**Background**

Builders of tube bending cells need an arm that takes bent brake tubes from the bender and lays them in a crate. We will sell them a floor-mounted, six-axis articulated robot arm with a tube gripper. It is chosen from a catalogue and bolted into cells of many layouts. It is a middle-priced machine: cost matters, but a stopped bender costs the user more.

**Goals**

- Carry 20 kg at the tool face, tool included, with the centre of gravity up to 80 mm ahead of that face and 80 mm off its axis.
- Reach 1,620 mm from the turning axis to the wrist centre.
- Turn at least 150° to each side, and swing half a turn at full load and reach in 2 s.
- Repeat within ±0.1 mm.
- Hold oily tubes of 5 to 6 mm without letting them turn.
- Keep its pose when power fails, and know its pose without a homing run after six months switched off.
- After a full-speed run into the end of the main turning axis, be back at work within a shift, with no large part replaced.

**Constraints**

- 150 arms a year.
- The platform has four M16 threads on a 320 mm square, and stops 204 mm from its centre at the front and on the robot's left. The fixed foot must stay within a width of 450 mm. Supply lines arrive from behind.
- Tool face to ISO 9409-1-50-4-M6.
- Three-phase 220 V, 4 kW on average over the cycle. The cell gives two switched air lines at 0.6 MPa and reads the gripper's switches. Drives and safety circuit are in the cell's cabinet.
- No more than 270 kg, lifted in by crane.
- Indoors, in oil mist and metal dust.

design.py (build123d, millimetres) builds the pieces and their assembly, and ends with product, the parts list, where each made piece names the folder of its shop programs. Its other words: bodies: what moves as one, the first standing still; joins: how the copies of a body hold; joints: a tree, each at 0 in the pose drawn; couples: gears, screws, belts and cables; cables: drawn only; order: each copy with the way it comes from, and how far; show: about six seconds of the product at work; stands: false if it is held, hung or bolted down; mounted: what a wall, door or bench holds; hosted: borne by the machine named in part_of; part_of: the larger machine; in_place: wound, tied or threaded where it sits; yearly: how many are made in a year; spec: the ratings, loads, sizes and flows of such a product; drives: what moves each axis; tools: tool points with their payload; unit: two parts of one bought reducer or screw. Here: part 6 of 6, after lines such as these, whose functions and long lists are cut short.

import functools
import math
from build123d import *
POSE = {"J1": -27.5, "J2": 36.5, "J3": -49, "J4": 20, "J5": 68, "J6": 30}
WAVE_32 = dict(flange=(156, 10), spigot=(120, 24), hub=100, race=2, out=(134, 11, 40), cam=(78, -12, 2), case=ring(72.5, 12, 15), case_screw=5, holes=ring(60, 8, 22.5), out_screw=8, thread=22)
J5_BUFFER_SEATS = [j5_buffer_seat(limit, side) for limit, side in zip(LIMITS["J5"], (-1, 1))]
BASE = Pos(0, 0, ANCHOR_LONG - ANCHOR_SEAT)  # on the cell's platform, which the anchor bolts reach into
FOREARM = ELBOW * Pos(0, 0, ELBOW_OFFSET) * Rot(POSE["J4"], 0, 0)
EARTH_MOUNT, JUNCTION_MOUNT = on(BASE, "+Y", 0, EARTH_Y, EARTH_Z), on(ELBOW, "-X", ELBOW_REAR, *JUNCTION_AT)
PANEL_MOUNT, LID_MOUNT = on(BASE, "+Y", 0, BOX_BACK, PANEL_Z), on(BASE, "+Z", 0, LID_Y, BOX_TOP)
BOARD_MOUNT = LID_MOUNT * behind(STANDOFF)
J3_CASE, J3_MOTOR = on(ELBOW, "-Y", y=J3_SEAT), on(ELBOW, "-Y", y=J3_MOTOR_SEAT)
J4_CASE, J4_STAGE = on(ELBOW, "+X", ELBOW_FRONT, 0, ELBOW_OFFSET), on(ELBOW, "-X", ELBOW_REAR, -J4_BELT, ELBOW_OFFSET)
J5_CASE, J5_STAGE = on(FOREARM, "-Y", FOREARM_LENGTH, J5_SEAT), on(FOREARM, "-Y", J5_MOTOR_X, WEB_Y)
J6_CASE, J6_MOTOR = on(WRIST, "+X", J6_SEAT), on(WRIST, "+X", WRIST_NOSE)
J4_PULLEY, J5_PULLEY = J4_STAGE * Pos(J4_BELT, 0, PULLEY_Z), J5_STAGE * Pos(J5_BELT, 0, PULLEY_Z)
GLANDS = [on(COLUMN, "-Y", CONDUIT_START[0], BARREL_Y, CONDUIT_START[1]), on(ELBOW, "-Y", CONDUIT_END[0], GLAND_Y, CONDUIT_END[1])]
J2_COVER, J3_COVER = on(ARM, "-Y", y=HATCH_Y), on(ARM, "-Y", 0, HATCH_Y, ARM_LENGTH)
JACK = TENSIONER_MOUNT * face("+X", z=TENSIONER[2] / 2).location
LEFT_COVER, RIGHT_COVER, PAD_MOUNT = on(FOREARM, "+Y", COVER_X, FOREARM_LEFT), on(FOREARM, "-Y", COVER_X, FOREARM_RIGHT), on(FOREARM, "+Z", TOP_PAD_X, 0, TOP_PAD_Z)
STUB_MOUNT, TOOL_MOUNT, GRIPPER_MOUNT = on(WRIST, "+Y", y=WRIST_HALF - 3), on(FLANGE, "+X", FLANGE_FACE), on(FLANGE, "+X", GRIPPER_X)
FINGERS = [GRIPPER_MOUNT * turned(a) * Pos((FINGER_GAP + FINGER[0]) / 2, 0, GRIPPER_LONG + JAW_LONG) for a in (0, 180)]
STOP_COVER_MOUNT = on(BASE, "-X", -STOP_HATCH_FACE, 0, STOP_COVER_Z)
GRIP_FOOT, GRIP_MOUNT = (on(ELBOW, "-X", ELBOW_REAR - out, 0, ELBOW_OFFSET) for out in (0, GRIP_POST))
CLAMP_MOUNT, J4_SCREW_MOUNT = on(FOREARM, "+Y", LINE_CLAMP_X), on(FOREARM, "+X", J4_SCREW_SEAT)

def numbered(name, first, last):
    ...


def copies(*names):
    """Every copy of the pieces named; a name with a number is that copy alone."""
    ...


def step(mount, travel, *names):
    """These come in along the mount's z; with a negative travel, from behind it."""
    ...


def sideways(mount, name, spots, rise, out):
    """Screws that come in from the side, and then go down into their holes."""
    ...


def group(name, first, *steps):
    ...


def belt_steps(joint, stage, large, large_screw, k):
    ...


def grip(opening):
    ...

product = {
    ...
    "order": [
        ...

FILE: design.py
        group("forearm", ["Forearm"], step(J4_CASE, -60, "Hub dowel-3"), step(J4_CASE, -100, "@sleeve"), step(LEFT_COVER, 170, *numbered("Grip post", 3, 4)),
              *[step(FOREARM * floor, 30, f"J5 stop buffer-{k}") for k, floor in enumerate(J5_BUFFER_SEATS, 1)],
              # The wrist body goes into the fork empty, and is screwed to the reducer through the left cheek
              step(J4_CASE, 160, "Wrist body"), step(J5_CASE, 60, "@J5 reducer"), step(J5_CASE, 50, "J5 case screw"),
              # The dowel slides through the wrist's wall into the output, so that no press force goes through the reducer; the clamp flange shuts it in
              step(LEFT_COVER, 150, "J5 dowel"), step(LEFT_COVER, 150, "J5 clamp flange"), step(LEFT_COVER, 160, "J5 output screw"),
              # The J6 motor's leads go ahead of it into the wrist body and out through the left cheek; they are passed through the stub axle when that is fitted
              step(J6_MOTOR, 130, "@J6 motor"), step(J6_MOTOR, 80, "J6 case screw"), step(J6_MOTOR, 30, "Tool flange"), step(J6_MOTOR, 40, "J6 output screw"),
              step(LEFT_COVER, 60, "@stub axle"), step(LEFT_COVER, 70, "Stub axle screw"),
              *[step(LEFT_COVER, 50, name) for name in ("Stub axle grommet", "Cable drum", "Drum screw", "J6 plug block", "Plug block screw")],
              group("tensioner", ["Tensioner"], step(JACK, 30, "Jack screw"), step(JACK, 15, "Jack locknut")), step(J5_STAGE, 40, "@tensioner"), step(J5_STAGE, 40, "Tensioner screw"),
              *belt_steps("J5", J5_STAGE, J5_PULLEY, "Pulley set screw-3", 2), step(PAD_MOUNT, 30, "Air outlet", "Spare air outlet", "Tool socket")),
        step(J4_CASE, 420, "@forearm"), *sideways(J4_SCREW_MOUNT, "J4 output washer", WAVE_32["holes"], 12, 150), *sideways(J4_SCREW_MOUNT, "J4 output screw", WAVE_32["holes"], 48, 150),
        # Here the harness is pulled in and plugged, and the joints are greased, which have no steps of their own
        step(BASE, -25, "Cable tube grommet"),  # through the open underside of the base, on the assembly stand
        *[row for k, at in enumerate(GLANDS, 1) for row in (group(f"fitting {k}", [f"Conduit fitting-{k}"], step(at, -20, f"Fitting grommet-{k}")), step(at, 60, f"@fitting {k}"),
                                                            step(at, 60, *numbered("Fitting screw", 4 * k - 3, 4 * k)))],
        step(GRIP_MOUNT, 50, *numbered("Grip post", 1, 2)), group("grip plate", ["Grip plate"], step(GRIP_MOUNT, 20, "Grip grommet")), step(GRIP_MOUNT, 20, "@grip plate"),
        step(GRIP_MOUNT, 20, "Grip plate screw, thread lock"),
        *[step(CLAMP_MOUNT, 130, name) for name in ("Line clamp half-1", "Line clamp insert", "Line clamp half-2", "Line clamp screw, thread lock")],
        step(STOP_COVER_MOUNT, 20, "Stop pin cover"), step(STOP_COVER_MOUNT, 20, "Stop pin cover screw"),
        step(EARTH_MOUNT, 100, "Earth lug"), step(EARTH_MOUNT, 110, "Earth screw"),
        group("panel", ["Connector panel"], step(PANEL_MOUNT, 50, "Base connector", "Base plug"), step(PANEL_MOUNT, 50, "Signal connector", "Signal plug"),
              step(PANEL_MOUNT, 130, "Connector screw"), step(PANEL_MOUNT, 30, "Air inlet")),
        step(PANEL_MOUNT, 50, "@panel"), step(PANEL_MOUNT, 30, "Panel screw"),
        group("battery", ["Battery lid"], step(BOARD_MOUNT, 20, "Board spacer"), step(LID_MOUNT, 20, "Spacer screw"), step(BOARD_MOUNT, 20, "Battery board"), step(BOARD_MOUNT, 20, "Board screw")),
        step(LID_MOUNT, 20, "@battery"), step(LID_MOUNT, 20, "Lid screw"),
        step(J2_COVER, 60, "Shoulder cover", "Arm top cover"), step(J2_COVER, 70, "Shoulder cover screw", "Top cover screw"), step(J2_COVER, 60, "Conduit saddle"),
        step(J2_COVER, 100, "Saddle screw, thread lock"), step(J2_COVER, 20, "Channel cover"), step(J2_COVER, 25, "Channel cover screw"),
        step(J3_CASE, -30, "Elbow side cover"), step(J3_CASE, -30, "Side cover screw"), step(J4_STAGE, 50, "Elbow rear cover"), step(J4_STAGE, 100, "Rear cover screw"),
        step(LEFT_COVER, 20, "Forearm cover"), step(LEFT_COVER, 20, "Forearm cover screw"), step(RIGHT_COVER, 30, "Belt cover"), step(RIGHT_COVER, 50, "Belt cover screw"),
        group("adapter", ["Gripper adapter"], step(TOOL_MOUNT, -20, "Tool pin")),
        *[step(TOOL_MOUNT, travel, name) for name, travel in (("@adapter", 20), ("Adapter screw", 30), ("Gripper extension", 20), ("Extension screw", 90))],
        step(TOOL_MOUNT, 20, "Gripper body", "Gripper jaw"), step(TOOL_MOUNT, 60, "Gripper screw"),
        *[group(f"finger {k}", [f"Finger-{k}"], step(at * Rot(0, -90, 0), 10, f"Finger liner-{k}")) for k, at in enumerate(FINGERS, 1)],
        step(TOOL_MOUNT, 20, "@finger 1"), step(TOOL_MOUNT, 20, "@finger 2"), step(TOOL_MOUNT, 40, "Finger screw"),
    ],
    "show": [
        {"move": {"J2": 12, "J3": 14, "J4": -20, "J5": 6} | grip(3), "seconds": 1.1},
        {"move": grip(-1.5), "seconds": 0.4},
        {"move": {"J2": -30, "J3": 25, "J5": -45}, "seconds": 1},
        {"move": {"J1": 115, "J4": 45, "J6": 120}, "seconds": 1.3},
        {"move": {"J2": 5, "J3": 68, "J4": -20, "J5": -40, "J6": 60}, "seconds": 1},
        {"move": grip(3), "seconds": 0.3},
        {"move": dict.fromkeys(POSE, 0) | grip(0), "seconds": 1.4},
    ],
    "stands": False,
    "mounted": copies("Base", "Anchor bolt"),
    "part_of": "tube bending cell",
    "spec": {"grams": 211000, "volts": 220, "watts": 4000, "mates": [["Tool flange-1", "PCD 50"], ["Base-1", "holes 320"]]},
}
